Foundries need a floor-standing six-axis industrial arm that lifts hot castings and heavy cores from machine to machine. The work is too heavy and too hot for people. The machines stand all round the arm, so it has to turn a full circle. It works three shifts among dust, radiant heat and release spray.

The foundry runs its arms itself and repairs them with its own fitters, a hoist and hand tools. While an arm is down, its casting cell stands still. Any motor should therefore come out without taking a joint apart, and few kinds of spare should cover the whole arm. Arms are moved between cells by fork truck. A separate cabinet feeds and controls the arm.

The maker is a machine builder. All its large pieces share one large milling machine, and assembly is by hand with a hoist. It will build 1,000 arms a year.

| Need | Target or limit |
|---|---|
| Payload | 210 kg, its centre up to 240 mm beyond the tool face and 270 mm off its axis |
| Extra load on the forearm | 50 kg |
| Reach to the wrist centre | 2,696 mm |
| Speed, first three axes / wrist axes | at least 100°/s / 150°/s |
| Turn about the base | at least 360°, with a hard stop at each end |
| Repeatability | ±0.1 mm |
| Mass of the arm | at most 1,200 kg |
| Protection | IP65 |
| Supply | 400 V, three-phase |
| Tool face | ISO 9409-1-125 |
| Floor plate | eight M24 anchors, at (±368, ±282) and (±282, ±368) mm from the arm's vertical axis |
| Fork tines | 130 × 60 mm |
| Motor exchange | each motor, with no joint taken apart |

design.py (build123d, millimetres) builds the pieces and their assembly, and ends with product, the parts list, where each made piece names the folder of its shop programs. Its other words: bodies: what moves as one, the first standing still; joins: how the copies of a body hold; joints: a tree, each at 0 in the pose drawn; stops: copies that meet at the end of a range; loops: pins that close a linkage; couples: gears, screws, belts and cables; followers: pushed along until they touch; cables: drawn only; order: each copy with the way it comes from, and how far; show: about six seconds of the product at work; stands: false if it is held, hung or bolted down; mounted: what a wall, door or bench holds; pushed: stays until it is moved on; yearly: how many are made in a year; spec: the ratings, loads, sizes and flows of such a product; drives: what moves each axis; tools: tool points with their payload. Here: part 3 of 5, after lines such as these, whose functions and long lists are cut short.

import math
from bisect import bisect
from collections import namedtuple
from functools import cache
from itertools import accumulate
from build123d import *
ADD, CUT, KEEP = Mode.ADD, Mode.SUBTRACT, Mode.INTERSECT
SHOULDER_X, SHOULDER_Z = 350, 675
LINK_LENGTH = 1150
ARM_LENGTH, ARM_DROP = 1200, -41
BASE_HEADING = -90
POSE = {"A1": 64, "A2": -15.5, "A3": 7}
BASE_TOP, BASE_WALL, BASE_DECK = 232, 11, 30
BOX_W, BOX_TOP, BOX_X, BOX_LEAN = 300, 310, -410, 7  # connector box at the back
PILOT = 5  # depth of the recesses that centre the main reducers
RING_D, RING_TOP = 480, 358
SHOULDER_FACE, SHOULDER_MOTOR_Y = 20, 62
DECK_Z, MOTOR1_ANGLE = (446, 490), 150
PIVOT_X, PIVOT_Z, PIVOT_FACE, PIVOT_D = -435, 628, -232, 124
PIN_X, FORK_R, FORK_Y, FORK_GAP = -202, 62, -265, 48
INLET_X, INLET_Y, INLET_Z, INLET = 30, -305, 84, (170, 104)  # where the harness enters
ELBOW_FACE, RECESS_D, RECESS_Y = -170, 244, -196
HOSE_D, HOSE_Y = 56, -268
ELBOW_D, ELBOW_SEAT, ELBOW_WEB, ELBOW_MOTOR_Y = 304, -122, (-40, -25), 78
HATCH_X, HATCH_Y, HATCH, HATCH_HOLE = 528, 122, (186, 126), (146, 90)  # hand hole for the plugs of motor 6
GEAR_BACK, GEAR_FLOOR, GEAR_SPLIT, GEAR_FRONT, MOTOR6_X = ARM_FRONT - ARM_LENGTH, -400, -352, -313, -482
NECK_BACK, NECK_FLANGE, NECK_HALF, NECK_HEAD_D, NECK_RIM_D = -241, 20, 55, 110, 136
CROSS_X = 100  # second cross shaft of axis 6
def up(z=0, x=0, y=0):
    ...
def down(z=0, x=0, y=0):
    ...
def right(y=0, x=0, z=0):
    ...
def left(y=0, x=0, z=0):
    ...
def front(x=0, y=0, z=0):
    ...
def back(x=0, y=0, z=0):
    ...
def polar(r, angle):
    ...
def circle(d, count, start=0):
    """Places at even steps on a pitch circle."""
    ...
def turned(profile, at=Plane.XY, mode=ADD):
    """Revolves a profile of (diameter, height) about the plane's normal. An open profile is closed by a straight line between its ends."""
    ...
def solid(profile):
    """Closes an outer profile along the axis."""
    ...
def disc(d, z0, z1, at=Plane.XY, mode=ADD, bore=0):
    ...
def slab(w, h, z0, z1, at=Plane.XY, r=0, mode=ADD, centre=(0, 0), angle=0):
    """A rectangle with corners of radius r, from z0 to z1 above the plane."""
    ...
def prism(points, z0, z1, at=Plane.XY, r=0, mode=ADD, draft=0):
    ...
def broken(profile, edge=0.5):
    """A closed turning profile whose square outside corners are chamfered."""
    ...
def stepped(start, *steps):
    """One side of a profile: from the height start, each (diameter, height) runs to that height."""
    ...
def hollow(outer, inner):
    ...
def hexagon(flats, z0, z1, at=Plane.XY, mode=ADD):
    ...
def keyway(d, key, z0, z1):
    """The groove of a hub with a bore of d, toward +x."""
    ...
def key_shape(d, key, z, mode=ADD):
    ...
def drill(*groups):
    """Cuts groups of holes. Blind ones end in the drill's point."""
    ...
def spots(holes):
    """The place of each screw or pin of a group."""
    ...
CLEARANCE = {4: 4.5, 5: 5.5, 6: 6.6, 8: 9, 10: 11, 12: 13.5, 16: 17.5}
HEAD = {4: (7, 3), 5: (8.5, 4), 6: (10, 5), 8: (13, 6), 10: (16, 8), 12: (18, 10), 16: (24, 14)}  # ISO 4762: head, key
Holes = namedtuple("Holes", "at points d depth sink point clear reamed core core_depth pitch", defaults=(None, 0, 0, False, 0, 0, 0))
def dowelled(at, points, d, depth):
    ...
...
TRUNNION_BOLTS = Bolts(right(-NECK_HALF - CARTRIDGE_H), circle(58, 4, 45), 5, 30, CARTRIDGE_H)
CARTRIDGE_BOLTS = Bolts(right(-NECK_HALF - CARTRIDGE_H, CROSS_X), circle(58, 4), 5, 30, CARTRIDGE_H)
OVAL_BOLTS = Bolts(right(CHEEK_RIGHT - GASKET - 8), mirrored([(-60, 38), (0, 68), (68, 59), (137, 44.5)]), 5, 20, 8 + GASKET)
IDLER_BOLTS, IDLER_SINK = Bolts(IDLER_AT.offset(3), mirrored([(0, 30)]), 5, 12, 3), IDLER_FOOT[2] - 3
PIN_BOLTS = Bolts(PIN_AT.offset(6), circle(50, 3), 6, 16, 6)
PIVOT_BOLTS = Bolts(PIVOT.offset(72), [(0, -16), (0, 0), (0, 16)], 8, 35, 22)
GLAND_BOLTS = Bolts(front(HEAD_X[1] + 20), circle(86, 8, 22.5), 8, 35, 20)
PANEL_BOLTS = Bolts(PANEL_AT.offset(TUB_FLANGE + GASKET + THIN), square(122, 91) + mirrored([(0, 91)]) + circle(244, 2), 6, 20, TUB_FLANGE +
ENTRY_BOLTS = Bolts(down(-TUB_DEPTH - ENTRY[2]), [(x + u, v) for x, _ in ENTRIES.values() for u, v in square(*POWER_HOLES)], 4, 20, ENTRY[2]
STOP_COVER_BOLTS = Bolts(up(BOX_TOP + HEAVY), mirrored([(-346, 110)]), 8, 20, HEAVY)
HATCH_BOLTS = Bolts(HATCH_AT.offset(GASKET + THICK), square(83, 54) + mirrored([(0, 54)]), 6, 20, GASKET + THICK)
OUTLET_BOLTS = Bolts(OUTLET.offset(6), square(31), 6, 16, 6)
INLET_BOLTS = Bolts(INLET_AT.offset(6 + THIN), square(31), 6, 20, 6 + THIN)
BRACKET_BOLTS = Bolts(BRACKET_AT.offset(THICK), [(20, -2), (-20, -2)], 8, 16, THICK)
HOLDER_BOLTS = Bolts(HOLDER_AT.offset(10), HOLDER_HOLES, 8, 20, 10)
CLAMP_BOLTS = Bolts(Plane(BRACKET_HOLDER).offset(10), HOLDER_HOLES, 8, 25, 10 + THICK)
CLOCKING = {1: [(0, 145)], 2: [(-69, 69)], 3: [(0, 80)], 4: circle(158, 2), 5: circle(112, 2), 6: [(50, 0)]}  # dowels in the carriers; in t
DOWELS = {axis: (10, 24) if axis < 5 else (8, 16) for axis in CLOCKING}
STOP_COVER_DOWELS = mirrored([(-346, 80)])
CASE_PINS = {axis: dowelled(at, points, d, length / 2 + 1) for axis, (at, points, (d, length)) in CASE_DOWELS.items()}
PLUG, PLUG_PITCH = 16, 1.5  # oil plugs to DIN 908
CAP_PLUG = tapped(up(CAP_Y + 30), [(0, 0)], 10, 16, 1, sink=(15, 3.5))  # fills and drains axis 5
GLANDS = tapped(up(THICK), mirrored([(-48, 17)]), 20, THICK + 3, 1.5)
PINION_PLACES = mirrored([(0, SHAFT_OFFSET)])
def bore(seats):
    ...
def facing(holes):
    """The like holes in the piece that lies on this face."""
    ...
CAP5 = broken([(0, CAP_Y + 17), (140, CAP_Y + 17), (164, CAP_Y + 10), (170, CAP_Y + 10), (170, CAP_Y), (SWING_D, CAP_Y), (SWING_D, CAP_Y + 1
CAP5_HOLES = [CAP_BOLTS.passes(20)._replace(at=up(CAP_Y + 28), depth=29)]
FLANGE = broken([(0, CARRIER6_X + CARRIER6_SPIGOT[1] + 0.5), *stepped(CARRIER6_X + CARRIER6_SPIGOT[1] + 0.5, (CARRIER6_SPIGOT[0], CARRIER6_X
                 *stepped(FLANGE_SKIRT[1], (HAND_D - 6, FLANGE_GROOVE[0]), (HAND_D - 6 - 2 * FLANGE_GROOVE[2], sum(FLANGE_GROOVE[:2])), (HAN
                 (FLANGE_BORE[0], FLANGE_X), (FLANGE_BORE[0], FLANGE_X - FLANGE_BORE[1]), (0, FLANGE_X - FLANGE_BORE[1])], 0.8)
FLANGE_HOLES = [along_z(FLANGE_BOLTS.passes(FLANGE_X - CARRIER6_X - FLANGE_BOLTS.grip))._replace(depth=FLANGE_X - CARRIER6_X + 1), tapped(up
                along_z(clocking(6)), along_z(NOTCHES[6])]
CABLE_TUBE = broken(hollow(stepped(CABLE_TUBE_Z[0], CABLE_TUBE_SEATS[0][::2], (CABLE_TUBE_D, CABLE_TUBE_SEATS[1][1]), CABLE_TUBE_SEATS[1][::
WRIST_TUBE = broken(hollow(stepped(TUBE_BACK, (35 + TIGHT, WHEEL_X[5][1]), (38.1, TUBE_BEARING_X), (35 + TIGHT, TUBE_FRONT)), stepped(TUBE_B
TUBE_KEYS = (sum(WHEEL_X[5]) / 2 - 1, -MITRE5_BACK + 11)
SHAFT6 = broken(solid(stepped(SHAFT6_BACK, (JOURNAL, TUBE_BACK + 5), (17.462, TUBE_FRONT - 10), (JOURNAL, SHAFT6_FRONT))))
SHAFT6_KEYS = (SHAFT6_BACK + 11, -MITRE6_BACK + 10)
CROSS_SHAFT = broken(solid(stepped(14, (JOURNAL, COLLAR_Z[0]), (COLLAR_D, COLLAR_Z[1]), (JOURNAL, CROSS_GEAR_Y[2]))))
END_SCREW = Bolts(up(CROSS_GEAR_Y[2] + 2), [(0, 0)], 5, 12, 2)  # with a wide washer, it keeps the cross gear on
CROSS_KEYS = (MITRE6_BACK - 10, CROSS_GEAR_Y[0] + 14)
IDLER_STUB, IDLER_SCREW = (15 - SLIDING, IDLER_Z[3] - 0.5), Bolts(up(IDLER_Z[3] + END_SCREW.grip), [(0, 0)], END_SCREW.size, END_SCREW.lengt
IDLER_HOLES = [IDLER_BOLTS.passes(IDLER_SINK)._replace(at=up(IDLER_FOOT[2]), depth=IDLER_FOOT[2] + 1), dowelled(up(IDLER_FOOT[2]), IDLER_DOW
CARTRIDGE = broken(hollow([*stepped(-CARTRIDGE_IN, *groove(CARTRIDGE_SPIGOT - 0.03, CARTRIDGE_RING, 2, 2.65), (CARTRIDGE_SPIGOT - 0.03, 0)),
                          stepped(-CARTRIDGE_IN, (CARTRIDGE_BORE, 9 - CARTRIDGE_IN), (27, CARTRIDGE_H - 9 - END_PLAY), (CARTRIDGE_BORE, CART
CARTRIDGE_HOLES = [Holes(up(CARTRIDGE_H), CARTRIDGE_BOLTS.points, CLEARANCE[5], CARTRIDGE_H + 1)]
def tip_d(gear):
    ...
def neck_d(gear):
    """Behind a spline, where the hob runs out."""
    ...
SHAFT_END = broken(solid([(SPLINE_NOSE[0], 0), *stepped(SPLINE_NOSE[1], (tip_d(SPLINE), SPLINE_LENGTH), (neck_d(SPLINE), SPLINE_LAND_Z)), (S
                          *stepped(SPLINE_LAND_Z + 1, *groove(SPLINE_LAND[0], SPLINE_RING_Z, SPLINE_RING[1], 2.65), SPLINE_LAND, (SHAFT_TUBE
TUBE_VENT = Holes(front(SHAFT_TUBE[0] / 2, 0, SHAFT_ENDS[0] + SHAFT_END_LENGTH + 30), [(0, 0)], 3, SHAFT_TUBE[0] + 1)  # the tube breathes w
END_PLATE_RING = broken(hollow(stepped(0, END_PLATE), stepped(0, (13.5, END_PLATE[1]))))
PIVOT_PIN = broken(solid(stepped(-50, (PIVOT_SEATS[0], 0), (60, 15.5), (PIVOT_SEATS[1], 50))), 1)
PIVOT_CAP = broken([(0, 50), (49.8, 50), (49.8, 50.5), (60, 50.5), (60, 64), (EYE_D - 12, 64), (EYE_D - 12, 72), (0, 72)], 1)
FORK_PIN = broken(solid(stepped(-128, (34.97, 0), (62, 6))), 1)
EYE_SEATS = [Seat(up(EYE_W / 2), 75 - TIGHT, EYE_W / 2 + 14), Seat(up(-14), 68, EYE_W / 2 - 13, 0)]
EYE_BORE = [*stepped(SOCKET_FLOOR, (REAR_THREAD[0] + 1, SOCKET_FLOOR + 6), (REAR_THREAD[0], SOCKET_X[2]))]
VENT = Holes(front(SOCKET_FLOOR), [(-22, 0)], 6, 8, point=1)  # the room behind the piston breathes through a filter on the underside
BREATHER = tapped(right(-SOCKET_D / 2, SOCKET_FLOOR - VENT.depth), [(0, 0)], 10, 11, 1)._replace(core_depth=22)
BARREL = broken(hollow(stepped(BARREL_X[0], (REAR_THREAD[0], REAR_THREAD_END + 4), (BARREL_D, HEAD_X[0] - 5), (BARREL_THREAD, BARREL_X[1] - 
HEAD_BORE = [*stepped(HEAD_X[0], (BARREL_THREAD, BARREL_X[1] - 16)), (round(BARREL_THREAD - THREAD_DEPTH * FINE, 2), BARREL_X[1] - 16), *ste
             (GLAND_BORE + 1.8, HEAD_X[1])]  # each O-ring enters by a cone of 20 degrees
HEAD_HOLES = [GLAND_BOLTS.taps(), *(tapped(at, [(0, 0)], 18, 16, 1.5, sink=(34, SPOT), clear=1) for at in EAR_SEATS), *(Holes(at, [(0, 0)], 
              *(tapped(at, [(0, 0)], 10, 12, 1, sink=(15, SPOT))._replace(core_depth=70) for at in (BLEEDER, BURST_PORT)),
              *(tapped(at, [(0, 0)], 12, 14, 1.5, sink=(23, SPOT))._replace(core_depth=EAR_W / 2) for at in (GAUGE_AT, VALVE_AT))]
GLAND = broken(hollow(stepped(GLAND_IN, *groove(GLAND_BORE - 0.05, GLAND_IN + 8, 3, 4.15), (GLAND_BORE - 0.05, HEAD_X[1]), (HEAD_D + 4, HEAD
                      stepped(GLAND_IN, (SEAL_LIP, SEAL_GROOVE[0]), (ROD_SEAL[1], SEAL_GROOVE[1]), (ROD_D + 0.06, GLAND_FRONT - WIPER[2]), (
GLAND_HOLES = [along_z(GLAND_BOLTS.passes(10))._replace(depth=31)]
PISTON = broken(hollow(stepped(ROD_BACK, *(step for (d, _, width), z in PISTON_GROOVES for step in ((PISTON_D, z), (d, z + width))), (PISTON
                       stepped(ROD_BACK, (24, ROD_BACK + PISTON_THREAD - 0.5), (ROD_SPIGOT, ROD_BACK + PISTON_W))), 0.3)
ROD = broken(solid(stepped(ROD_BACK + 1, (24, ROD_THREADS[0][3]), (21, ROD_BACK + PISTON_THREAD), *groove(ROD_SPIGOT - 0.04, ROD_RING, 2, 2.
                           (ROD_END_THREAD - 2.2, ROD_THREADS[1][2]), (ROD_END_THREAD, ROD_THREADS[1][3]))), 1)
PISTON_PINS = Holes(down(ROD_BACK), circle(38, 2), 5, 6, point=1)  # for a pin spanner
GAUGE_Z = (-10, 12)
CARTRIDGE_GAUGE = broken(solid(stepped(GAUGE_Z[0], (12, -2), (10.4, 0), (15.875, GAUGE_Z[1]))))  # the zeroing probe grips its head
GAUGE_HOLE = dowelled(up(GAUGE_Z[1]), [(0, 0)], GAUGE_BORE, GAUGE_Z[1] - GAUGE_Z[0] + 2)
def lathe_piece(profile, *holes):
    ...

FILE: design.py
def make_reducer_cap():
    return lathe_piece(CAP5, *CAP5_HOLES, CAP_PLUG)


def make_tool_flange():
    return lathe_piece(FLANGE, *FLANGE_HOLES)


def make_cable_tube():
    return lathe_piece(CABLE_TUBE)


def make_bearing_cartridge():
    return lathe_piece(CARTRIDGE, *CARTRIDGE_HOLES)


def keyed_shaft(profile, d, key, seats, *holes):
    with BuildPart() as shaft:
        turned(profile)
        for z in seats:
            key_shape(d, key, z, CUT)
        drill(*holes)
    return shaft.part


def make_wrist_tube():
    return keyed_shaft(WRIST_TUBE, 35, KEY8, TUBE_KEYS)


def make_wrist_shaft():
    return keyed_shaft(SHAFT6, 15, KEY5, SHAFT6_KEYS)


def make_cross_shaft():
    return keyed_shaft(CROSS_SHAFT, 15, KEY5, CROSS_KEYS, END_SCREW.taps())


def make_idler_bracket():
    with BuildPart() as bracket:
        slab(*IDLER_FOOT[:2], 0, IDLER_FOOT[2])
        disc(COLLAR_D, IDLER_FOOT[2], IDLER_Z[0])
        turned(broken(solid(stepped(IDLER_FOOT[2], IDLER_STUB))))
        drill(*IDLER_HOLES)
    return bracket.part


def make_end_plate():
    return lathe_piece(END_PLATE_RING)


def make_connecting_shaft():
    with BuildPart() as tube:
        disc(SHAFT_TUBE[0], SHAFT_ENDS[0] + SHAFT_SEAM, SHAFT_ENDS[1] - SHAFT_SEAM, bore=SHAFT_TUBE[0] - 2 * SHAFT_TUBE[1])
        drill(TUBE_VENT)
    return tube.part


@cache
def make_shaft_end():
    with BuildPart() as end:
        turned(SHAFT_END)
        cut_teeth(SPLINE, 0, SPLINE_LENGTH)
    return end.part


PIVOT_PIN_HOLES = [PIVOT_BOLTS.taps()._replace(at=up(50))]
PIVOT_CAP_HOLES = [PIVOT_BOLTS.passes()._replace(at=up(72), depth=23)]
FORK_PIN_HOLES = [PIN_BOLTS.passes()._replace(at=up(6), depth=7)]


def make_pivot_pin():
    return lathe_piece(PIVOT_PIN, *PIVOT_PIN_HOLES)


def make_pivot_cap():
    return lathe_piece(PIVOT_CAP, *PIVOT_CAP_HOLES)


def make_fork_pin():
    return lathe_piece(FORK_PIN, *FORK_PIN_HOLES)


def eye_skin():
    with BuildPart() as eye:
        with BuildSketch() as outline:
            Circle(EYE_D / 2)
            Rectangle(SOCKET_X[1] + 2, EYE_NECK, align=(Align.MIN, Align.CENTER))
            fillet(outline.vertices().filter_by_position(Axis.X, 1, SOCKET_X[0]), 8)
        extrude(amount=EYE_W / 2, both=True, taper=EYE_DRAFT)
        turned(solid([(EYE_W - 2, SOCKET_X[0]), (SOCKET_D, SOCKET_X[1]), (SOCKET_D, SOCKET_X[2])]), front())
    return eye.part


def make_cylinder_eye():
    with BuildPart() as eye:
        add(eye_skin())
        bore(EYE_SEATS)
        turned(solid(EYE_BORE), front(), CUT)
        drill(VENT, BREATHER)
    return eye.part


def flats(across, z0, z1):
    """Two flats for a spanner, on the +x and -x sides of a round piece."""
    for side in (1, -1):
        slab(20, 100, z0, z1, mode=CUT, centre=(side * (across / 2 + 10), 0))


def make_barrel():
    with BuildPart() as barrel:
        turned(BARREL)
        flats(*BARREL_FLATS)
    return barrel.part


def head_skin():
    with BuildPart() as head:
        disc(HEAD_D, *HEAD_X, front())
        for side in (1, -1):
            for half in (right(), left()):
                prism([(x, side * z) for x, z in EAR], 0, EAR_W / 2, half, 3, draft=2)
    return head.part


def make_cylinder_head():
    with BuildPart() as head:
        add(head_skin())
        turned(solid(HEAD_BORE), front(), CUT)
        drill(*HEAD_HOLES)
    return head.part


def make_gland():
    return lathe_piece(GLAND, *GLAND_HOLES)


def make_piston():
    return lathe_piece(PISTON, PISTON_PINS)


def make_piston_rod():
    with BuildPart() as rod:
        turned(ROD)
        flats(ROD_FLATS[0], -ROD_END_REACH - ROD_FLATS[1], -ROD_END_REACH)
    return rod.part


def make_mastering_cartridge():
    return lathe_piece(CARTRIDGE_GAUGE, GAUGE_HOLE)


# ---- Gears: involute, 20 degrees, a tooth on +x
def flank(module, teeth, backlash):
    """(radius, half the tooth's angle) from the start of the involute to the tip."""
    pressure, pitch = math.radians(20), module * teeth / 2
    base, roll = pitch * math.cos(pressure), lambda a: math.tan(a) - a
    low = max(base, pitch - 1.05 * module)
    radii = [low + (pitch + module - low) * (k / 4) ** 1.5 for k in range(5)]
    return [(r, math.degrees((math.pi * module / 2 - backlash) / (2 * pitch) + roll(pressure) - roll(math.acos(base / r)))) for r in radii]


def cut_teeth(gear, z0, z1, backlash=BACKLASH):
    side, root, step = flank(*gear, backlash), gear.module * (gear.teeth - 2.5) / 2, 180 / gear.teeth
    foot = step - side[0][1] - math.degrees(0.2 * gear.module / root)
    with BuildSketch(up(z0)) as gaps:
        with BuildLine():
            flanks = [Spline(*[polar(r, step + way * (step - angle)) for r, angle in side]) for way in (-1, 1)]
            waist = [polar(root + 0.2 * gear.module, step + way * (step - side[0][1])) for way in (-1, 1) if side[0][0] > root + 0.3 * gear.module]
            Polyline(flanks[0] @ 0, *waist[:1], polar(root, step - foot), polar(root, step + foot), *waist[1:], flanks[1] @ 0)
            Polyline(flanks[0] @ 1, polar(tip_d(gear) / 2 + gear.module, step), flanks[1] @ 1)
        make_face()
    gap = Solid.extrude(gaps.sketch.face(), (0, 0, z1 - z0))
    add([Rot(0, 0, 2 * step * k) * gap for k in range(gear.teeth)], mode=CUT)


Spur = namedtuple("Spur", "gear teeth_z blank bore key holes", defaults=((),))


def spur(gear, teeth_z, bore_d, key, *outside):
    return Spur(gear, teeth_z, broken(hollow(stepped(*outside), stepped(outside[0], (bore_d, outside[-1][1]))), 0.4), bore_d, key)


IDLER_BORE, IDLER_TEETH_Z = BEARINGS["6002"][1] - SLIDING, [y + POCKET_Y for y in CROSS_GEAR_Y[1:]]  # here the outer rings turn, and are the tight ones

SPURS = {"pinion 1": Spur(PINION1, PINION1_Z, broken(hollow(stepped(0, (HUBS[1], PINION1_Z[0]), (tip_d(PINION1), PINION1_Z[1])), stepped(0, (LARGE.shaft, END_PLATE_Z), (END_PLATE[0] + 1, PINION1_Z[1]))), 0.4),
                          LARGE.shaft, LARGE.key, [HUB_TAPS[1]]),
         "idler": Spur(IDLER, IDLER_TEETH_Z, broken(hollow(stepped(IDLER_Z[0], (IDLER_HUB, IDLER_TEETH_Z[0]), (tip_d(IDLER), IDLER_TEETH_Z[1]), (IDLER_HUB, IDLER_Z[3])),
                                                           stepped(IDLER_Z[0], (IDLER_BORE, IDLER_Z[1]), (29, IDLER_Z[2]), (IDLER_BORE, IDLER_Z[3]))), 0.4), IDLER_BORE, None),
         "wheel 4": spur(WHEEL, WHEEL_X[4], 50, KEY8, WHEEL_X[4][0], (tip_d(WHEEL), WHEEL_X[4][1])),
         "wheel 5": spur(WHEEL, WHEEL_X[5], 35, KEY8, WHEEL_X[5][0] - 2, (41, WHEEL_X[5][0]), (tip_d(WHEEL), WHEEL_X[5][1])),
         "cross": spur(CROSS_GEAR, CROSS_GEAR_Y[1:], HUB_BORE, KEY5, CROSS_GEAR_Y[0], (23, CROSS_GEAR_Y[1]), (tip_d(CROSS_GEAR), CROSS_GEAR_Y[2]))}
PINION_SPLINE_Z = (PINION_END, PINION_END + PINION_SPLINE_LENGTH)
PINION_SHAFTS = {axis: broken(solid(stepped(PINION_END, (tip_d(PINION_SPLINE), PINION_SPLINE_Z[1]), (neck_d(PINION_SPLINE), PINION_SPLINE_Z[1] + RUN_OUT), (PINION_JOURNAL, GEAR_FLOOR), (20, z0), (tip_d(PINION), z1),
                                            (20, GEAR_SPLIT), (PINION_JOURNAL, GEAR_SPLIT + 9))), 0.4) for axis, (z0, z1) in WHEEL_X.items()}


def spur_gear(wheel):
    with BuildPart() as gear:
        turned(wheel.blank)
        cut_teeth(wheel.gear, *wheel.teeth_z)
        if wheel.key:
            keyway(wheel.bore, wheel.key, min(z for _, z in wheel.blank), max(z for _, z in wheel.blank))
        drill(*wheel.holes)
    return gear.part


def make_pinion_1():
    return spur_gear(SPURS["pinion 1"])


def make_wheel_4():
    return spur_gear(SPURS["wheel 4"])


def make_wheel_5():
    return spur_gear(SPURS["wheel 5"])


def make_cross_gear():
    return spur_gear(SPURS["cross"])


def make_idler_gear():
    return spur_gear(SPURS["idler"])


def pinion_shaft(axis):
    with BuildPart() as shaft:
        turned(PINION_SHAFTS[axis])
        cut_teeth(PINION, *WHEEL_X[axis])
        cut_teeth(PINION_SPLINE, *PINION_SPLINE_Z)
    return shaft.part


def make_pinion_shaft_4():
    return pinion_shaft(4)


def make_pinion_shaft_5():
    return pinion_shaft(5)


# ---- Sheet metal and the rest
BEND_R, TAB_BEND_R = 8, 12
POWER_POINTS = [(POWER_AT[0] + x, POWER_AT[1] + y) for x, y in square(*POWER_HOLES)]
BOARD_POINTS = [(BOARD_AT[0] + x, BOARD_AT[1] + y) for x, y in square(*BOARD_HOLES)]
PANEL_HOLES = [Holes(up(THIN), points, d, THIN + 1) for points, d in ((PANEL_BOLTS.points + [EARTH_AT], CLEARANCE[6]), (BOARD_POINTS + POWER_POINTS, CLEARANCE[4]), ([DATA_AT], DATA_D), ([VENT_AT], VENT_D))]
LABEL = (140, 48, 0.76)


def make_connector_panel():
    with BuildPart() as panel:
        slab(*PANEL, 0, THIN, r=8)
        slab(*POWER_CUT, 0, THIN, r=3, mode=CUT, centre=POWER_AT)
        drill(*PANEL_HOLES)
    return panel.part


def make_inlet_plate():
    with BuildPart() as plate:
        slab(INLET[0] - 4, INLET[1] - 4, 0, THIN, r=INLET[1] / 2 - 4)
        disc(HOSE_D + 4, 0, THIN, mode=CUT)
        drill(Holes(up(THIN), INLET_BOLTS.points, CLEARANCE[6], THIN + 1))
    return plate.part


def make_name_plate():
    with BuildPart() as plate:
        slab(*LABEL[:2], 0, LABEL[2], r=5)
    return plate.part


def bent(points, width, at, thickness=THICK, radius=BEND_R):
    """A strip of sheet whose outside follows the points, bent at each inner one."""
    with BuildSketch(at) as side:
        with BuildLine():
            FilletPolyline(*points, radius=radius + thickness)
            offset(amount=thickness, side=Side.LEFT)
        make_face()
    extrude(side.sketch, width / 2, both=True)


CLAMP_POINTS = [tuple(BRACKET_AT.to_local_coords(place.position))[::2] for place in spots(CLAMP_BOLTS)]


def make_hose_bracket():
    with BuildPart() as bracket:
        bent([(-BRACKET_DROP, 0), (BRACKET_TOP, 0), (BRACKET_TOP, BRACKET_REACH)], BRACKET_W, front())
        drill(Holes(up(THICK), BRACKET_BOLTS.points, CLEARANCE[8], THICK + 1), Holes(right(BRACKET_TOP - THICK), CLAMP_POINTS, CLEARANCE[8], THICK + 1))
    return bracket.part


def make_trailing_stop():
    (root, wide), (tip, narrow) = TONGUE_ROOT, TONGUE_TIP
    flank = [(0, wide / 2), (-root, wide / 2), (-root - (wide - narrow) / 2, narrow / 2), (-tip, narrow / 2)]
    with BuildPart() as stop:
        disc(TRAIL_D[1], 0, TRAIL_THICK)
        prism(flank + [(x, -y) for x, y in flank[::-1]], 0, TRAIL_THICK, r=6)
        fillet([e for e in stop.edges().filter_by(Axis.Z) if -TRAIL_D[1] / 2 < e.center().X < 0], 8)
        disc(TRAIL_D[0], 0, TRAIL_THICK, mode=CUT)
    return stop.part


TAB_X = GAUGE_SEATS[1].origin.X + HEAVY
STOP_COVER_HOLES = [dowelled(STOP_COVER_BOLTS.at, STOP_COVER_DOWELS, 8, HEAVY + 2), GAUGE_TAPS[1]]


def make_stop_cover():
    with BuildPart() as cover:
        slab(COVER_X[1] - COVER_X[0], COVER_W, BOX_TOP, BOX_TOP + HEAVY, r=8, centre=(sum(COVER_X) / 2, 0))
        bent([(COVER_X[1], BOX_TOP), (TAB_X, BOX_TOP), (TAB_X, TAB_TOP)], TAB_W, right(), HEAVY, TAB_BEND_R)
        drill(STOP_COVER_BOLTS.passes(), *STOP_COVER_HOLES)
    return cover.part


def make_hatch_cover():
    with BuildPart() as cover:
        slab(*HATCH, 0, THICK, r=14)
        drill(Holes(up(THICK), HATCH_BOLTS.points, CLEARANCE[6], THICK + 1), GLANDS)
    return cover.part


def make_converter_board():
    with BuildPart() as board:
        slab(*BOARD, 0, 1.6, r=3)
        drill(Holes(up(1.6), square(*BOARD_HOLES), 4.3, 2))
    return board.part


# ---- Bought parts
@cache
def make_screw(size, length):
    head, key = HEAD[size]
    with BuildPart() as screw:
        turned(solid([(size - 1.2, -length), (size, 0.6 - length), (size, 0), (head, 0), (head, 0.9 * size), (head - 0.2 * size, size)]))
        hexagon(key, 0.45 * size, size, mode=CUT)
    return screw.part


@cache
def make_set_screw(size):
    with BuildPart() as screw:
        turned(broken(solid(stepped(-size, (size, 0))), 1))
        hexagon(size / 2, -size / 3, 0, mode=CUT)
    return screw.part


@cache
def make_nut(size, flats, height):
    with BuildPart() as nut:
        hexagon(flats, 0, height)
        disc(size, 0, height, mode=CUT)
    return nut.part


@cache
def make_ring(d, outside, width, edge=0.4):
    """A sealed bearing, a shaft seal or a buffer ring, standing on z = 0."""
    return lathe_piece(broken(hollow(stepped(0, (outside, width)), stepped(0, (d, width))), edge))


def bearing_ring(name, inner):
    d, outside, width = BEARINGS[name]
    split = d + 0.36 * (outside - d)
    return make_ring(d, split - 0.1, width, 0.5) if inner else make_ring(split, outside, width, 0.5)


@cache
def make_o_ring(d, cord):
    with BuildPart() as ring:
        Torus((d + cord) / 2, cord / 2)
    return ring.part


@cache
def make_key(key):
    with BuildPart() as piece:
        with BuildSketch():
            SlotOverall(key.length - 0.04, key.w - 0.02)
        extrude(amount=key.h)
    return piece.part


@cache
def make_dowel(d, length):
    return lathe_piece(broken(solid(stepped(0, (d, length))), 0.6))


@cache
def make_plug(size, length, head):
    with BuildPart() as plug:
        turned(broken(solid(stepped(-length, (size, 0), (head, 3)))))
        hexagon(size / 2, -3, 3, mode=CUT)
    return plug.part


@cache
def make_taper_plug():
    with BuildPart() as plug:
        turned(broken(solid(stepped(-10, (PLUG, 0))), 0.8))
        hexagon(PLUG / 2, -5, 0, mode=CUT)
    return plug.part


def make_lock_nut():
    with BuildPart() as nut:
        (d, height), (wide, deep) = LOCK_NUT, NUT_SLOT
        turned(hollow([(d, 0), (d, height - 3), (d - 10, height)], stepped(0, (REAR_THREAD[0], height))))
        for angle in range(45, 360, 90):
            slab(2 * deep, wide, 0, height, mode=CUT, centre=polar(d / 2, angle), angle=angle)
    return nut.part


def make_bursting_plug():
    with BuildPart() as plug:
        turned(broken(solid(stepped(-8, (10, 0), (14, 3)))))
        hexagon(14, 3, 11)
        disc(6, -8, 2, mode=CUT)
        disc(6, 2.2, 11, mode=CUT)
    return plug.part


def make_box_vent():
    with BuildPart() as vent:
        turned(broken(solid(stepped(-10, (VENT_D, 0), (16, 7))), 1))
        hexagon(17, 0, 3)
        disc(6, -10, 4, mode=CUT)
    return vent.part


@cache
def make_tube_bush():
    with BuildPart() as bush:
        disc(CABLE_TUBE_D, 0, BUSH_RIM, bore=BUSH_BORE)
        fillet(bush.edges().group_by(Axis.Z)[-1].sort_by(SortBy.RADIUS)[0], BUSH_RIM - 1)
        turned(broken(hollow(stepped(-BUSH_DEPTH, (CABLE_TUBE_BORE + 4 * TIGHT, 0.5)), stepped(-BUSH_DEPTH, (BUSH_BORE, 0.5))), 0.4))
    return bush.part


def make_breather():
    with BuildPart() as breather:
        turned(solid([(10, -7), (10, 4), (11, 4), (9, 14)]))
        hexagon(13, 0, 4)
        disc(6, -7, 11, mode=CUT)
    return breather.part


@cache
def make_feeler_pin():
    """Its spring, which isn't drawn, holds it 1 clear of the notched face."""
    return lathe_piece([(0, 1 - GAUGE_REACH), (3, 2.5 - GAUGE_REACH), (3, GAUGE_Z[1] + 4), (0, GAUGE_Z[1] + 4)])


def motor_inside(motor):
    """Stator outside and bore, bearing bore and outside, and the heights at which stator, brake and back bearing end."""
    return round(0.76 * motor.side), round(0.46 * motor.side), motor.shaft + 6, motor.shaft + 34, 96 - motor.length, 60 - motor.length, 40 - motor.length


def motor_sockets(motor):
    """The power plug and the resolver plug of a motor, each with the plane at which it is screwed on."""
    return [(PLUGS[kind], up(SOCKET_BACK - motor.length, x, motor.side / 2 + PLUGS[kind].up)) for kind, x in motor.sockets]


@cache
def make_motor_housing(motor):
    stator, _, journal, bearing, stator_end, brake_end, bearing_end = motor_inside(motor)
    notch = motor.pitch_circle / 8 ** 0.5 - HEAD[motor.screw][0] / 2 - 2
    with BuildPart() as housing:
        slab(motor.side, motor.side, 16 - motor.length, 0, r=motor.screw)
        for x, y in square(notch + 25):
            slab(50, 50, -motor.length, -motor.plate, r=motor.screw, mode=CUT, centre=(x, y))
        for z in (-motor.plate - 16, stator_end - 12, brake_end - 8):
            slab(motor.side + 2, motor.side + 2, z, z + 2, mode=CUT)
            slab(motor.side - 3, 2 * notch - 2, z, z + 2)
            slab(2 * notch - 2, motor.side - 3, z, z + 2)
        turned(broken(solid(stepped(-motor.length, (round(0.68 * motor.side), 16 - motor.length))), 3))
        turned(broken(solid(stepped(0, (motor.spigot - PLAY, SPIGOT)))))
        turned(solid(stepped(6 - motor.length, (64, bearing_end), (bearing, brake_end - 4), (stator, -26), (bearing, -8), (journal + 1, SPIGOT))), mode=CUT)
        disc(motor.shaft + 24, -1, SPIGOT, mode=CUT)
        for x, y in circle(0.8 * motor.side, 4, 45):  # the heads of its tie screws
            disc(motor.screw, 12 - motor.length, 16 - motor.length, up(0, x, y))
            hexagon(motor.screw / 2, 12 - motor.length, 15 - motor.length, up(0, x, y), CUT)
        for plug, socket in motor_sockets(motor):
            slab(plug.thread + 3, plug.up + plug.thread / 2 + 3, 0, 26, socket, plug.thread / 3, centre=(0, (plug.thread / 2 - plug.up) / 2))
            disc(plug.thread, -SOCKET_THREAD, 0, socket)
        drill(Holes(up(), circle(motor.pitch_circle, 4, 45), CLEARANCE[motor.screw], motor.plate + 1))
    return housing.part


@cache
def make_motor_rotor(motor):
    _, bore_d, journal, _, stator_end, brake_end, bearing_end = motor_inside(motor)
    with BuildPart() as rotor:
        turned(broken(solid(stepped(10 - motor.length, (28, bearing_end), (journal - 0.04, stator_end + 8), (bore_d - 2, -40), (journal - 0.04, 0), (motor.shaft - SLIP, motor.reach)))))
        key_shape(motor.shaft, motor.key._replace(w=motor.key.w - 0.02), motor.reach - 4 - motor.key.length / 2)
        if motor is LARGE:
            drill(PINION_SCREW.taps())
    return rotor.part


@cache
def motor_parts(motor):
    """Stator, brake, resolver and bearings, at the heights at which they stand."""
    stator, bore_d, journal, bearing, stator_end, brake_end, bearing_end = motor_inside(motor)
    winding = lathe_piece(hollow(stepped(stator_end, (stator - 14, stator_end + 8), (stator, -40), (stator - 14, -30)), stepped(stator_end, (bore_d, -30))))
    return {"stator": [winding], "brake": [Pos(0, 0, brake_end - 4) * make_ring(journal + 0.4, stator, 34, 1)], "resolver": [Pos(0, 0, bearing_end - 22) * make_ring(29, 64, 22, 1)],
            "bearing": [Pos(0, 0, z) * make_ring(journal, bearing, 16, 1) for z in (bearing_end, -24)]}


@cache
def make_cable_plug(plug):
    """A round plug, screwed on to its socket."""
    outside = stepped(-plug.length, (round(0.65 * plug.d), 12 - plug.length), (plug.d - 3, -18), (plug.d, 0))
    return lathe_piece(broken(hollow(outside, stepped(-plug.length, (0, -SOCKET_THREAD), (plug.thread, 0))), 1))


def reducer_inside(unit):
    """The bearings' outside diameter, and the heights between which the cycloid discs lie."""
    return unit.carrier + 2 * unit.bearing[0], unit.case[0] + unit.seal + unit.bearing[1], unit.case[-1][1] - unit.bearing[1]


def crank_places(axis, start=0):
    return circle(round(0.67 * REDUCERS[axis].carrier), CRANKS, 30 + start)


def in_reducer(axis, holes, frame=Location()):
    """A group of holes, moved from its link's frame into the reducer's."""
    return holes._replace(at=Plane(SEATS[axis].location.inverse() * frame * holes.at.location))


def face_groove(ring, at):
    """The groove for an O-ring, in a face whose plane looks out of the metal."""
    d, cord = ring
    disc(d + 2.4 * cord, -SQUEEZED * cord, 0, at, CUT, bore=d - 0.35 * cord)


def stop_lug():
    """The lug on the case of reducer 1, with the heel under it, whose flanks meet the tongue squarely."""
    edge = [(RING_D / 2 - 14, LUG_ROOT / 2), (RING_D / 2 + 36, LUG_W / 2), (LUG_R, LUG_W / 2)]
    flank = [tuple(Vector(r, -TONGUE_ROOT[1] / 2).rotate(Axis.Z, HEEL_ANGLE))[:2] for r in HEEL_R]
    both = lambda points: points + [(x, -y) for x, y in points[::-1]]
    with BuildPart() as lug:
        prism(both(edge), LUG_Z[0] - BASE_TOP, LUG_Z[1] - BASE_TOP, r=16)
        fillet([e for e in lug.edges() if e.bounding_box().size.Z < 1], 10)
        prism(both(flank), PILOT + 2, sum(LUG_Z) / 2 - BASE_TOP, r=2)
    return lug.part


def gauge_ear(axis, seat):
    """The ear on the case of reducer 4 or 6 that holds a mastering cartridge over the turning part."""
    r, start = math.hypot(seat.origin.X, seat.origin.Y), REDUCERS[axis].case[0]
    near, rim = r - GAUGE_REACH + EAR_GAP, min(REDUCERS[axis].case[1][0] / 2, r) - 6
    with BuildPart() as ear:
        prism([(near, seat.origin.Z - 8.5), (r, seat.origin.Z - 8.5), (r, start + 14), (rim, start + 18), (rim, start), (near, start)], -11, 11, Plane((0, 0, 0), x_dir=seat.z_dir, z_dir=seat.z_dir.cross(Vector(0, 0, 1))))
    return ear.part


INPUT_BEARING_Z = REDUCERS[1].height - PLANET_W - 1 - BEARINGS["6824"][2]  # in the top of reducer 1's carrier, a ball bearing carries the centre gear


def make_reducer_case(axis):
    unit = REDUCERS[axis]
    seat, low, high = reducer_inside(unit)
    bolts, sunk = {1: (RING_BOLTS, 50), 2: (DRUM_BOLTS, 16), 3: (ARM_BOLTS, 0), 4: (WRIST_BOLTS._replace(points=WRIST_BOLTS.points + GEAR_BOLTS.points), 0), 5: (CAP_BOLTS, 0), 6: (HAND_BOLTS, 9)}[axis]
    holes, pins = (in_reducer(axis, group, Pos(SHOULDER_X, 0, SHOULDER_Z) if axis == 2 else Location()) for group in (bolts.passes(), facing(CASE_PINS[axis])))
    with BuildPart() as case:
        outside = [(d - PLAY * (d == unit.pilot[0]), z) for d, z in stepped(*unit.case)]
        turned(broken(hollow(outside, stepped(unit.case[0], (seat, low), (unit.carrier + 2, high), (seat, unit.case[-1][1]))), 1))
        disc(unit.pilot[0] + 1, unit.pilot[1] - 2, unit.pilot[1] + 2, mode=CUT, bore=unit.pilot[0] - 4.8)
        drill(holes._replace(depth=min(holes.depth, 40) + 0.5))
        if sunk:
            with BuildSketch(holes.at) as scallops:
                for x, y in holes.points:
                    with Locations(Location((x, y, 0), math.degrees(math.atan2(y, x)))):
                        SlotCenterPoint((15, 0), (30, 0), HEAD[bolts.size][0] + bolts.size / 2)
            extrude(scallops.sketch, sunk, mode=CUT)
        if axis in END_WALLS:
            d, top = unit.case[-1]
            turned(hollow([(d - 2, top), (d - 2, unit.height + 5)], stepped(top, (d - 7, unit.height + 1), (END_WALLS[axis], unit.height + 5))))
            drill(Holes(up(unit.height + 5), OIL_WAYS if axis == 2 else CARRIER5_BOLTS.points, WALL_HOLE, 4))
        if axis == 5:
            face_groove(CAP_RING, up(CAP_Y - NECK_HALF))
        if axis == 1:
            add(stop_lug())
        if axis in (1, 3):
            drill(in_reducer(axis, NOTCHES[axis]))
        if axis in (4, 6):
            ear = in_reducer(axis, GAUGE_TAPS[axis])
            add(gauge_ear(axis, ear.at))
            drill(ear)
        drill(pins)
    return case.part


def carrier_holes(axis):
    taps = lambda bolts: bolts.taps()._replace(core=0, point=0)
    return in_reducer(axis, {1: taps(BASE_BOLTS), 2: taps(SHOULDER_BOLTS), 3: taps(ELBOW_BOLTS), 4: taps(NECK_BOLTS), 5: CARRIER5_BOLTS.passes(11), 6: taps(FLANGE_BOLTS)}[axis], Pos(0, 0, -LINK_LENGTH * (axis == 3)))


def make_reducer_carrier(axis):
    unit, main = REDUCERS[axis], axis in SUNS
    _, low, high = reducer_inside(unit)
    head = [(unit.head[0] - PLAY, unit.head[1])] if unit.head else []
    inside = {3: [(14, 0), (14, 30), (unit.bore, 30)], 4: stepped(0, (90.04, SPIGOT + 1)) + [(unit.bore, SPIGOT + 1)], 5: stepped(0, (56, 17)) + [(unit.bore, 17)], 6: [(0, 0), (0, 9), (unit.bore, 9)]}
    top = unit.height - (PLANET_W + 1) * main
    with BuildPart() as carrier:
        turned(broken(hollow(stepped(0, *head, (unit.carrier - 0.05, top)), inside.get(axis, [(unit.bore, 0)]) + [(unit.bore, top)]), 1))
        if axis == 5:
            disc(89.96, -SPIGOT, 0, bore=56)
        if axis == 6:
            turned(broken(solid(stepped(-CARRIER6_SPIGOT[1], (CARRIER6_SPIGOT[0] - 0.05, 1)))))
        if axis == 1:
            turned(solid(stepped(high - 2, (142, INPUT_BEARING_Z), (BEARINGS["6824"][1], top))), mode=CUT)
        if main:
            disc(unit.carrier + 1, low + 1, high - 1, mode=CUT)
            for place in crank_places(axis, 60):
                disc(0.16 * unit.carrier, low + 1, high - 1, up(0, *place))
            drill(Holes(up(top), crank_places(axis), 0.12 * unit.carrier, top - low + 10))
        else:
            disc(unit.bore + 9, low, high, mode=CUT)
        if axis in FACE_RINGS:
            face_groove(FACE_RINGS[axis], down())
        drill(carrier_holes(axis), Holes(down(), [(x, -y) for x, y in CLOCKING[axis]], DOWELS[axis][0], DOWELS[axis][1] / 2 + 1))
        if axis == 4:
            drill(in_reducer(axis, NOTCHES[axis]))
    return carrier.part


@cache
def make_cycloid_disc(axis):
    """Its 39 lobes are not drawn."""
    unit = REDUCERS[axis]
    _, low, high = reducer_inside(unit)
    with BuildPart() as wheel:
        disc(unit.carrier + 1, 0, (high - low) / 2 - 2, bore=unit.bore + 2 * ECCENTRIC)
        drill(Holes(down(), [(x, -y) for x, y in crank_places(axis, 60)], 0.16 * unit.carrier + 2 * ECCENTRIC, unit.height), Holes(down(), [(x, -y) for x, y in crank_places(axis)], 0.12 * unit.carrier, unit.height))
    return wheel.part


@cache
def make_crank(axis):
    """A crankshaft with its planet gear, whose teeth are not drawn."""
    unit = REDUCERS[axis]
    return lathe_piece(broken(solid(stepped(reducer_inside(unit)[1] - 10, (0.12 * unit.carrier, unit.height - PLANET_W), (round(0.67 * unit.carrier) - SUNS[axis] - 0.6, unit.height)))))


def make_reducer_input(axis):
    """The input gear, in the reducer's frame; that of reducers 2 and 3 takes the motor's shaft."""
    height = REDUCERS[axis].height
    with BuildPart() as gear:
        if axis == 1:
            z0, z1 = (z - BASE_TOP for z in CENTRE_GEAR_Z)
            (d, _, width), deck = BEARINGS["6824"], DECK_Z[0] - BASE_TOP
            outside = stepped(INPUT_BEARING_Z, (d - SLIP, INPUT_BEARING_Z + width), (SUNS[1], z0), (tip_d(CENTRE_GEAR), z1), (128, deck), (d + TIGHT, deck + width))
            turned(broken(hollow(outside, stepped(INPUT_BEARING_Z, (106, deck + width)))))
            cut_teeth(CENTRE_GEAR, z0, z1)
        elif axis == 2:
            mouth = SHOULDER_FACE - SHOULDER_MOTOR_Y + HUB_GAPS[2]
            turned(broken(hollow(stepped(mouth, (HUBS[2], 48), (SUNS[2], height), (END_WALLS[2] - 0.1, height + 5)), stepped(mouth, (LARGE.shaft, mouth + LARGE.reach - 6), (0, height + 5)))))
            keyway(LARGE.shaft, LARGE.key, mouth, mouth + LARGE.reach - 6)
        elif axis == 3:
            mouth = ELBOW_MOTOR_Y - ELBOW_FACE - HUB_GAPS[3]
            turned(broken(solid(stepped(40, (SUNS[3], height + 1), (HUBS[3], mouth)))))
            disc(MEDIUM.shaft, mouth - MEDIUM.reach + 6, mouth, mode=CUT)
            keyway(MEDIUM.shaft, MEDIUM.key, mouth - MEDIUM.reach + 6, mouth)
        elif axis == 4:
            z0, z1 = (NECK_BACK - x for x in WHEEL_X[4][::-1])
            turned(broken(hollow(stepped(10, (57.9, z0), (50 + 3 * TIGHT, z1)), stepped(10, (40, z1)))))
            key_shape(50, KEY8._replace(w=KEY8.w - 0.02), (z0 + z1) / 2)
        elif axis == 5:
            turned(broken(solid(stepped(38 - NECK_HALF, (35 + TIGHT, MITRE5_BACK - NECK_HALF), (36.9, height + 5)))))
            key_shape(35, KEY8._replace(w=KEY8.w - 0.02), MITRE5_BACK - NECK_HALF - 11)
        else:
            hub = CARRIER6_X - CROSS_X - MITRE6_BACK
            turned(broken(solid(stepped(11, (16.9, hub), (JOURNAL, hub + MITRE6_BACK - 14)))))
            key_shape(15, KEY5._replace(w=KEY5.w - 0.02), hub + 10)
        if axis in (2, 3):
            drill(HUB_TAPS[axis])
        if axis > 3:
            unit, (_, low, high) = REDUCERS[axis], reducer_inside(REDUCERS[axis])
            disc(unit.bore + 8, low + 0.1, high - 0.1, bore=unit.bore - 2)  # the eccentrics
    return gear.part


@cache
def make_mitre_gear(gear, face, bore_d, hub, back_z, key):
    """A mitre gear with its apex at the origin; face is the teeth's share of the cone. They are ground Zerol teeth, good for 40 m/s; their bow of 0.3 along the face is not drawn"""
    module, teeth = gear
    r, root2 = module * teeth / 2, 2 ** 0.5
    on_cone = lambda rise, share=1: (2 * share * (r + rise / root2), share * (r - rise / root2))
    side = flank(module, teeth * root2, 2 * BACKLASH)
    side = [(r * root2 - 1.25 * module, side[0][1] + 0.4), *side, (side[-1][0] + 0.3 * module, side[-1][1] - 0.7)]
    rays = [Vector(*polar(on_cone(radius - r * root2)[0] / 2, way * (180 / teeth - angle * root2)), on_cone(radius - r * root2)[1]) for way in (1, -1) for radius, angle in side[::way]]
    across = lambda reach: Wire.make_polygon([ray * (reach * 2 * r / (ray.X + ray.Z)) for ray in rays])
    toe, heel = on_cone(-1.6 * module, 1 - face), on_cone(-2 * module)
    with BuildPart() as mitre:
        turned([(bore_d, toe[1] + 2), (toe[0] - 2, toe[1] + 2), toe, on_cone(module, 1 - face), on_cone(module), heel, (hub, heel[1]), (hub, back_z), (bore_d + 1, back_z), (bore_d, back_z - 0.5)])
        gap = Solid.make_loft([across(0.9 - face), across(1.1)], ruled=True)
        add([Rot(0, 0, 360 * (k + 0.5) / teeth) * gap for k in range(teeth)], mode=CUT)
        keyway(bore_d, key, 0, back_z)
        if bore_d > 20:
            disc(46, 0, MITRE6_BACK + 1, mode=CUT)
    return mitre.part


def spline_way(gear, play, z0, z1):
    """The inside of a splined hub, with this play on tips and flanks."""
    with BuildPart() as way:
        disc(tip_d(gear) + play, z0, z1)
        cut_teeth(gear, z0, z1, BACKLASH - play)
        disc(gear.module * (gear.teeth - 2), z0, z1)
    return way.part


def make_coupling(outside, tap, *halves):
    """A rigid coupling; each half is (bore, length, key), or (spline, length, play)."""
    length, z = sum(half[1] for half in halves), 0
    mouths = [tip_d(bore_d) if isinstance(bore_d, Gear) else bore_d for bore_d, *_ in halves]
    with BuildPart() as coupling:
        turned(broken(solid(stepped(0, (outside, length))), 0.5))
        for bore_d, depth, fit in halves:
            if isinstance(bore_d, Gear):
                add(spline_way(bore_d, fit, z, z + depth), mode=CUT)
            else:
                disc(bore_d, z, z + depth, mode=CUT)
                keyway(bore_d, fit, z, z + depth)
            z += depth
        turned(solid([(mouths[0] + LEAD + 1, 0), (mouths[0] - LEAD + 1, LEAD)]), mode=CUT)
        turned(solid([(mouths[1] + 1, length), (mouths[1] - 5, length - 3)]), mode=CUT)
        drill(tap)
    return coupling.part


@cache
def make_rear_coupling():
    return make_coupling(HUBS[4], HUB_TAPS[4], (SMALL.shaft, 45, SMALL.key), (SPLINE, SPLINE_LENGTH + 1, -TIGHT))


@cache
def make_front_coupling():
    funnel, plain, spline, web, length = SLEEVE_Z
    with BuildPart() as sleeve:
        turned(broken(solid(stepped(0, (SLEEVE_D, length))), 0.5))
        add([spline_way(SPLINE, SPLINE_PLAY, plain, spline), spline_way(PINION_SPLINE, SLIP, web, length)], mode=CUT)
        turned(solid([(SLEEVE_D - 2, 0), (SLEEVE_BORE, funnel), (SLEEVE_BORE, plain - 0.5), (SLEEVE_BORE - 7, plain + 3)]), mode=CUT)
        turned(solid([(tip_d(PINION_SPLINE) + 1, length), (tip_d(PINION_SPLINE) - 5, length - 3)]), mode=CUT)
        drill(SLEEVE_TAP)
    return sleeve.part


def make_buffer():
    with BuildPart() as buffer:
        slab(*BUFFER[:2], 0, BUFFER[2], r=5)
        fillet(buffer.edges().group_by(Axis.Z)[-1], 3)
        disc(10, -13, 0)
    return buffer.part


@cache
def make_stop_buffer():
    with BuildPart() as buffer:
        slab(*STOP_BUFFER[:2], 0, STOP_BUFFER[2], r=4)
        fillet(buffer.edges().group_by(Axis.Z)[-1], 3)
        disc(10, 0, 18, mode=CUT)
    return buffer.part


def lead_d(axis, n):
    """The diameter of a motor's power lead (n = 0) or resolver lead (n = 1)."""
    return 7 if n else 14 if axis < 4 else 12


def lead_end(axis, n):
    """Where that lead ends behind the panel: on the power socket, or on the board."""
    x, y = RESOLVER_SOCKETS[axis - 1]
    return (BOARD_AT[0] + x, BOARD_AT[1] - y) if n else (POWER_AT[0], POWER_AT[1] + 16 * axis - 56)


def make_cable_entry(n):
    """Its halves close round the six power leads (n = 0) or resolver leads (n = 1)."""
    x, y = list(ENTRIES.values())[n]
    with BuildPart() as entry:
        slab(*ENTRY[:2], -ENTRY[2], 0, r=4)
        drill(Holes(up(), square(*POWER_HOLES), CLEARANCE[4], ENTRY[2] + 1), *(Holes(up(0, -x, -y), [lead_end(axis, n)], lead_d(axis, n) + 0.2, ENTRY[2] + 1) for axis in MOTORS))
    return entry.part


def make_hose_flange():
    with BuildPart() as flange:
        slab(78, 78, 0, 6, r=8)
        turned(solid([(70, 6), (70, 26), (64, 32)]))
        disc(HOSE_D + 1, 0, 32, mode=CUT)
        drill(Holes(up(6), OUTLET_BOLTS.points, CLEARANCE[6], 7))
    return flange.part


def make_hose_holder():
    with BuildPart() as holder:
        slab(104, 36, 0, 10, r=8)
        slab(52, 36, 10, 30)
        turned(broken(solid(stepped(-18, (HOSE_D + 12, -8), (HOSE_D + 24, 8), (HOSE_D + 12, 18))), 2), left(0, 0, HOLDER_UP))
        for x, y in HOLDER_HOLES:
            disc(16, 10, 100, up(0, x, y), CUT)
        disc(HOSE_D + 0.5, -18, 18, left(0, 0, HOLDER_UP), CUT)
        drill(Holes(up(10), HOLDER_HOLES, CLEARANCE[8], 11))
    return holder.part

@cache
def make_clip(bore_d, height):
    """Its two halves close round the leads, which run along x."""
    with BuildPart() as clip:
        disc(8, -10, height - bore_d / 2)
        hexagon(13, 0, 6.5)
        hexagon(13, height - bore_d / 2 - 16, height - bore_d / 2)
        slab(20, bore_d + 36, height - 4, height + 4, r=4)
        disc(bore_d + 10, -10, 10, front(0, 0, height))
        disc(bore_d, -10, 10, front(0, 0, height), CUT)
    return clip.part


def make_cable_gland():
    with BuildPart() as gland:
        hexagon(24, 0, 6)
        turned(solid([(20, -9), (20, 6), (23, 6), (23, 18), (17, 24)]))
        disc(12.5, -9, 24, mode=CUT)
    return gland.part


def make_accumulator():
    with BuildPart() as shell:
        with BuildSketch(Plane.XZ):
            with BuildLine():
                wall = Spline((16, 22), (44, 42), (58, 80), (58, 112), (44, 150), (14, 168))
                Polyline(wall @ 0, (16, 0), (9, 0), (9, -11), (4, -11), (4, 28))
                inner = Spline((4, 28), (40, 46), (53, 82), (53, 110), (40, 146), (0, 163))
                Polyline(inner @ 1, (0, 180), (14, 180), wall @ 1)
            make_face()
        revolve(axis=Axis.Z)
        hexagon(36, 2, 16)
        disc(8, -11, 28, mode=CUT)
    return shell.part


def make_gauge():
    return lathe_piece(broken([*solid(stepped(-9, (12, 0), (18, 14), (66, 40)))[:-1], (57, 40), (57, 38), (60, 38), (60, 36), (0, 36)], 1))


def make_gauge_dial():
    with BuildPart() as dial:
        disc(60, 36, 38)
        for k in range(11):
            slab(6, 1, 37.6, 38, mode=CUT, centre=polar(24, 225 - 27 * k), angle=225 - 27 * k)
        slab(28, 1.6, 38, 39, centre=polar(8, 70), angle=70)
    return dial.part


def make_fill_valve():
    with BuildPart() as valve:
        turned(broken(solid(stepped(-9, (12, 0), (16, 22), (22, 44))), 1))
        hexagon(19, 0, 8)
    return valve.part


def make_bellows():
    start, end = GLAND_FRONT + 2, BELLOWS_END - 7
    folds = [(FOLD_D[1 - k % 2], start + (end - start) * k / (2 * FOLDS)) for k in range(2 * FOLDS + 1)]
    outer = [(66, HEAD_X[1] + 31), (66, GLAND_FRONT + 1), *folds, (FOLD_D[1], end + 1.5), (ROD_D + 5, end + 1.5), (ROD_D + 5, BELLOWS_END)]
    inner = [(62, HEAD_X[1] + 31), (62, GLAND_FRONT), (FOLD_D[1] - 2 * FOLD_WALL, GLAND_FRONT + 0.5), *((d - 2 * FOLD_WALL, z) for d, z in folds), (ROD_D, end), (ROD_D, BELLOWS_END)]
    return lathe_piece(hollow(outer, inner))


def make_rod_end():
    """Its eye lies along z, its shank points to -x."""
    with BuildPart() as end:
        turned(broken(solid(stepped(-15, (78, 15))), 3))
        disc(40, 30, ROD_END_REACH, back())
        disc(52, -16, 16, mode=CUT)
        disc(ROD_END_THREAD, ROD_END_REACH - 34, ROD_END_REACH, back(), CUT)
    return end.part


def make_power_socket():
    """Housing and insert of size 24 B: six motors and their brakes."""
    with BuildPart() as socket:
        slab(43, 140, 0, 4, r=4)
        slab(43, 120, 4, 28, r=5)
        slab(35, 110, 14, 28, r=3, mode=CUT)
        slab(34, 104, -24, 0, r=2)
        for side in (1, -1):
            disc(8, 20, 26, front(0, side * 40, 18))
        drill(Holes(up(4), square(*POWER_HOLES), CLEARANCE[4], 5))
    return socket.part


def make_data_socket():
    return lathe_piece(broken([*solid(stepped(-18, (DATA_D, 0), (32, 4), (23, 22)))[:-1], (19, 22), (19, 10), (0, 10)]))


def make_standoff():
    with BuildPart() as post:
        hexagon(7, 0, STANDOFF)
        disc(4, 0, STANDOFF, mode=CUT)
    return post.part


# ---- Frames of the links and of the shafts, which run along their own z
BASE = Rot(0, 0, BASE_HEADING)
COLUMN = BASE * Rot(0, 0, POSE["A1"])
LINK_AT = COLUMN * Pos(SHOULDER_X, 0, SHOULDER_Z) * Rot(0, POSE["A2"], 0)
ARM = LINK_AT * Pos(0, 0, LINK_LENGTH) * Rot(0, POSE["A3"], 0)
WRIST = ARM * Pos(ARM_LENGTH, 0, ARM_DROP)
SHAFT = WRIST * front().location
LAYSHAFTS = [SHAFT * Pos(*place) for place in PINION_PLACES]
CROSS = [WRIST * right(0, x).location * Rot(0, 0, 180 / MITRE6.teeth) for x in (0, CROSS_X)]
IDLER_ON = WRIST * IDLER_AT.location
IDLER_TURN = Rot(0, 0, (180 - 180 / MITRE6.teeth * CROSS_GEAR.teeth) / IDLER.teeth)
MITRE5_TURN = Rot(0, 0, 180 / MITRE5.teeth)
CARRIER_AT = {1: BASE, 2: COLUMN, 3: LINK_AT * Pos(0, 0, LINK_LENGTH), 4: WRIST, 5: WRIST, 6: WRIST}
CASE_AT = {**CARRIER_AT, 1: COLUMN, 2: LINK_AT * Pos(-SHOULDER_X, 0, -SHOULDER_Z), 3: ARM}
CARRIER_AT, CASE_AT = ({axis: frame * SEATS[axis].location for axis, frame in frames.items()} for frames in (CARRIER_AT, CASE_AT))
MOTOR_AT = {axis: (COLUMN if axis < 3 else ARM) * at.location for axis, (_, at) in MOTORS.items()}
ROTOR_AT = {axis: at * Rot(0, 0, 180 if axis == 3 else 90 * (axis > 3)) for axis, at in MOTOR_AT.items()}
INPUT_AT = {**CASE_AT, 1: CASE_AT[1] * Rot(0, 0, MOTOR1_ANGLE), 2: CARRIER_AT[2] * Rot(0, 0, 90), 5: CASE_AT[5] * MITRE5_TURN}
CYLINDER_REACH = (COLUMN.inverse() * LINK_AT * Pos(PIN_X, 0, 0)).position - Vector(PIVOT_X, 0, PIVOT_Z)
CYLINDER = COLUMN * Pos(PIVOT_X, FORK_Y, PIVOT_Z) * Rot(0, -math.degrees(math.atan2(CYLINDER_REACH.Z, CYLINDER_REACH.X)), 0)
BARREL_AT, EYE_AT = CYLINDER * front().location, CYLINDER * right().location
ROD_AT, ROD_END_AT = BARREL_AT * Pos(0, 0, CYLINDER_REACH.length), EYE_AT * Pos(CYLINDER_REACH.length, 0, 0)
TUB_ON = BASE * PANEL_AT.location
PANEL_ON = TUB_ON * Pos(0, 0, TUB_FLANGE + GASKET)
HATCH_ON = ARM * HATCH_AT.offset(GASKET).location
BOARD_ON = PANEL_ON * down(-STANDOFF, *BOARD_AT).location
TRAIL_AT = BASE * Pos(0, 0, TRAIL_Z)
SIZES = {"Large": (1, 2), "Medium": (3,), "Small": (4, 5, 6)}

# Each group of screws: the body that it is on, the frame that it is given in, and the group
SCREWS = {"Base screw": ("base", BASE, BASE_BOLTS), "Panel screw": ("base", BASE, PANEL_BOLTS), "Entry screw": ("base", TUB_ON, ENTRY_BOLTS), "Stop cover screw": ("base", BASE, STOP_COVER_BOLTS),
          "Socket screw": ("base", PANEL_ON, Bolts(up(THIN + 4 + SEAL_WASHER), POWER_POINTS, 4, 16, THIN + 4 + SEAL_WASHER)),
          "Standoff screw": ("base", PANEL_ON, Bolts(up(THIN + SEAL_WASHER), BOARD_POINTS, 4, 10, THIN + SEAL_WASHER)),
          "Board screw": ("base", PANEL_ON, Bolts(down(-STANDOFF - 1.6), BOARD_POINTS, 4, 6, 1.6)), "Earth stud": ("base", PANEL_ON, Bolts(down(-SEAL_WASHER, *EARTH_AT), [(0, 0)], 6, 25, THIN + SEAL_WASHER)),
          "Ring screw": ("column", COLUMN, RING_BOLTS), "Shoulder screw": ("column", COLUMN, SHOULDER_BOLTS), "Pivot screw": ("column", COLUMN, PIVOT_BOLTS),
          "Outlet screw": ("column", COLUMN, OUTLET_BOLTS), "Bracket screw": ("column", COLUMN, BRACKET_BOLTS), "Clamp screw": ("column", COLUMN, CLAMP_BOLTS),
          "Pinion screw": ("rotor 1", MOTOR_AT[1], PINION_SCREW), "Gland screw": ("cylinder", CYLINDER, GLAND_BOLTS),
          "Drum screw": ("link arm", LINK_AT, DRUM_BOLTS), "Elbow screw": ("link arm", LINK_AT, ELBOW_BOLTS), "Fork screw": ("link arm", LINK_AT, PIN_BOLTS), "Inlet screw": ("link arm", LINK_AT, INLET_BOLTS),
          "Arm screw": ("forearm", ARM, ARM_BOLTS), "Holder screw": ("forearm", ARM, HOLDER_BOLTS), "Hatch screw": ("forearm", ARM, HATCH_BOLTS),
          "Wrist screw": ("forearm", WRIST, WRIST_BOLTS), "Housing screw": ("forearm", WRIST, GEAR_BOLTS),
          "Neck screw": ("neck", WRIST, NECK_BOLTS), "Carrier screw": ("neck", WRIST, CARRIER5_BOLTS), "Trunnion screw": ("neck", WRIST, TRUNNION_BOLTS),
          "Cap screw": ("swing", WRIST, CAP_BOLTS), "Hand screw": ("swing", WRIST, HAND_BOLTS), "Cartridge screw": ("swing", WRIST, CARTRIDGE_BOLTS), "Cover screw": ("swing", WRIST, OVAL_BOLTS),
          "Idler screw": ("swing", WRIST, IDLER_BOLTS), "Flange screw": ("flange", WRIST, FLANGE_BOLTS),
          **{f"Motor {axis} screw": (("column", COLUMN) if axis < 3 else ("forearm", ARM)) + (motor_bolts(axis),) for axis in MOTORS}}


def screws(name):
    _, frame, bolts = SCREWS[name]
    return [frame * place * make_screw(bolts.size, bolts.length) for place in spots(bolts)]


def motors(size, part):
    """One part of each motor of a size."""
    motor = MOTORS[SIZES[size][0]][0]
    if part == "rotor":
        return [ROTOR_AT[axis] * make_motor_rotor(motor) for axis in SIZES[size]]
    return [MOTOR_AT[axis] * shape for axis in SIZES[size] for shape in ([make_motor_housing(motor)] if part == "housing" else motor_parts(motor)[part])]


def sockets(axis):
    """Where the power plug and the resolver plug of a motor are screwed on."""
    return [MOTOR_AT[axis] * at.location for _, at in motor_sockets(MOTORS[axis][0])]


def cable_plugs(kind):
    return [place * make_cable_plug(PLUGS[kind]) for axis, (motor, _) in MOTORS.items() for (name, _), place in zip(motor.sockets, sockets(axis)) if name == kind]
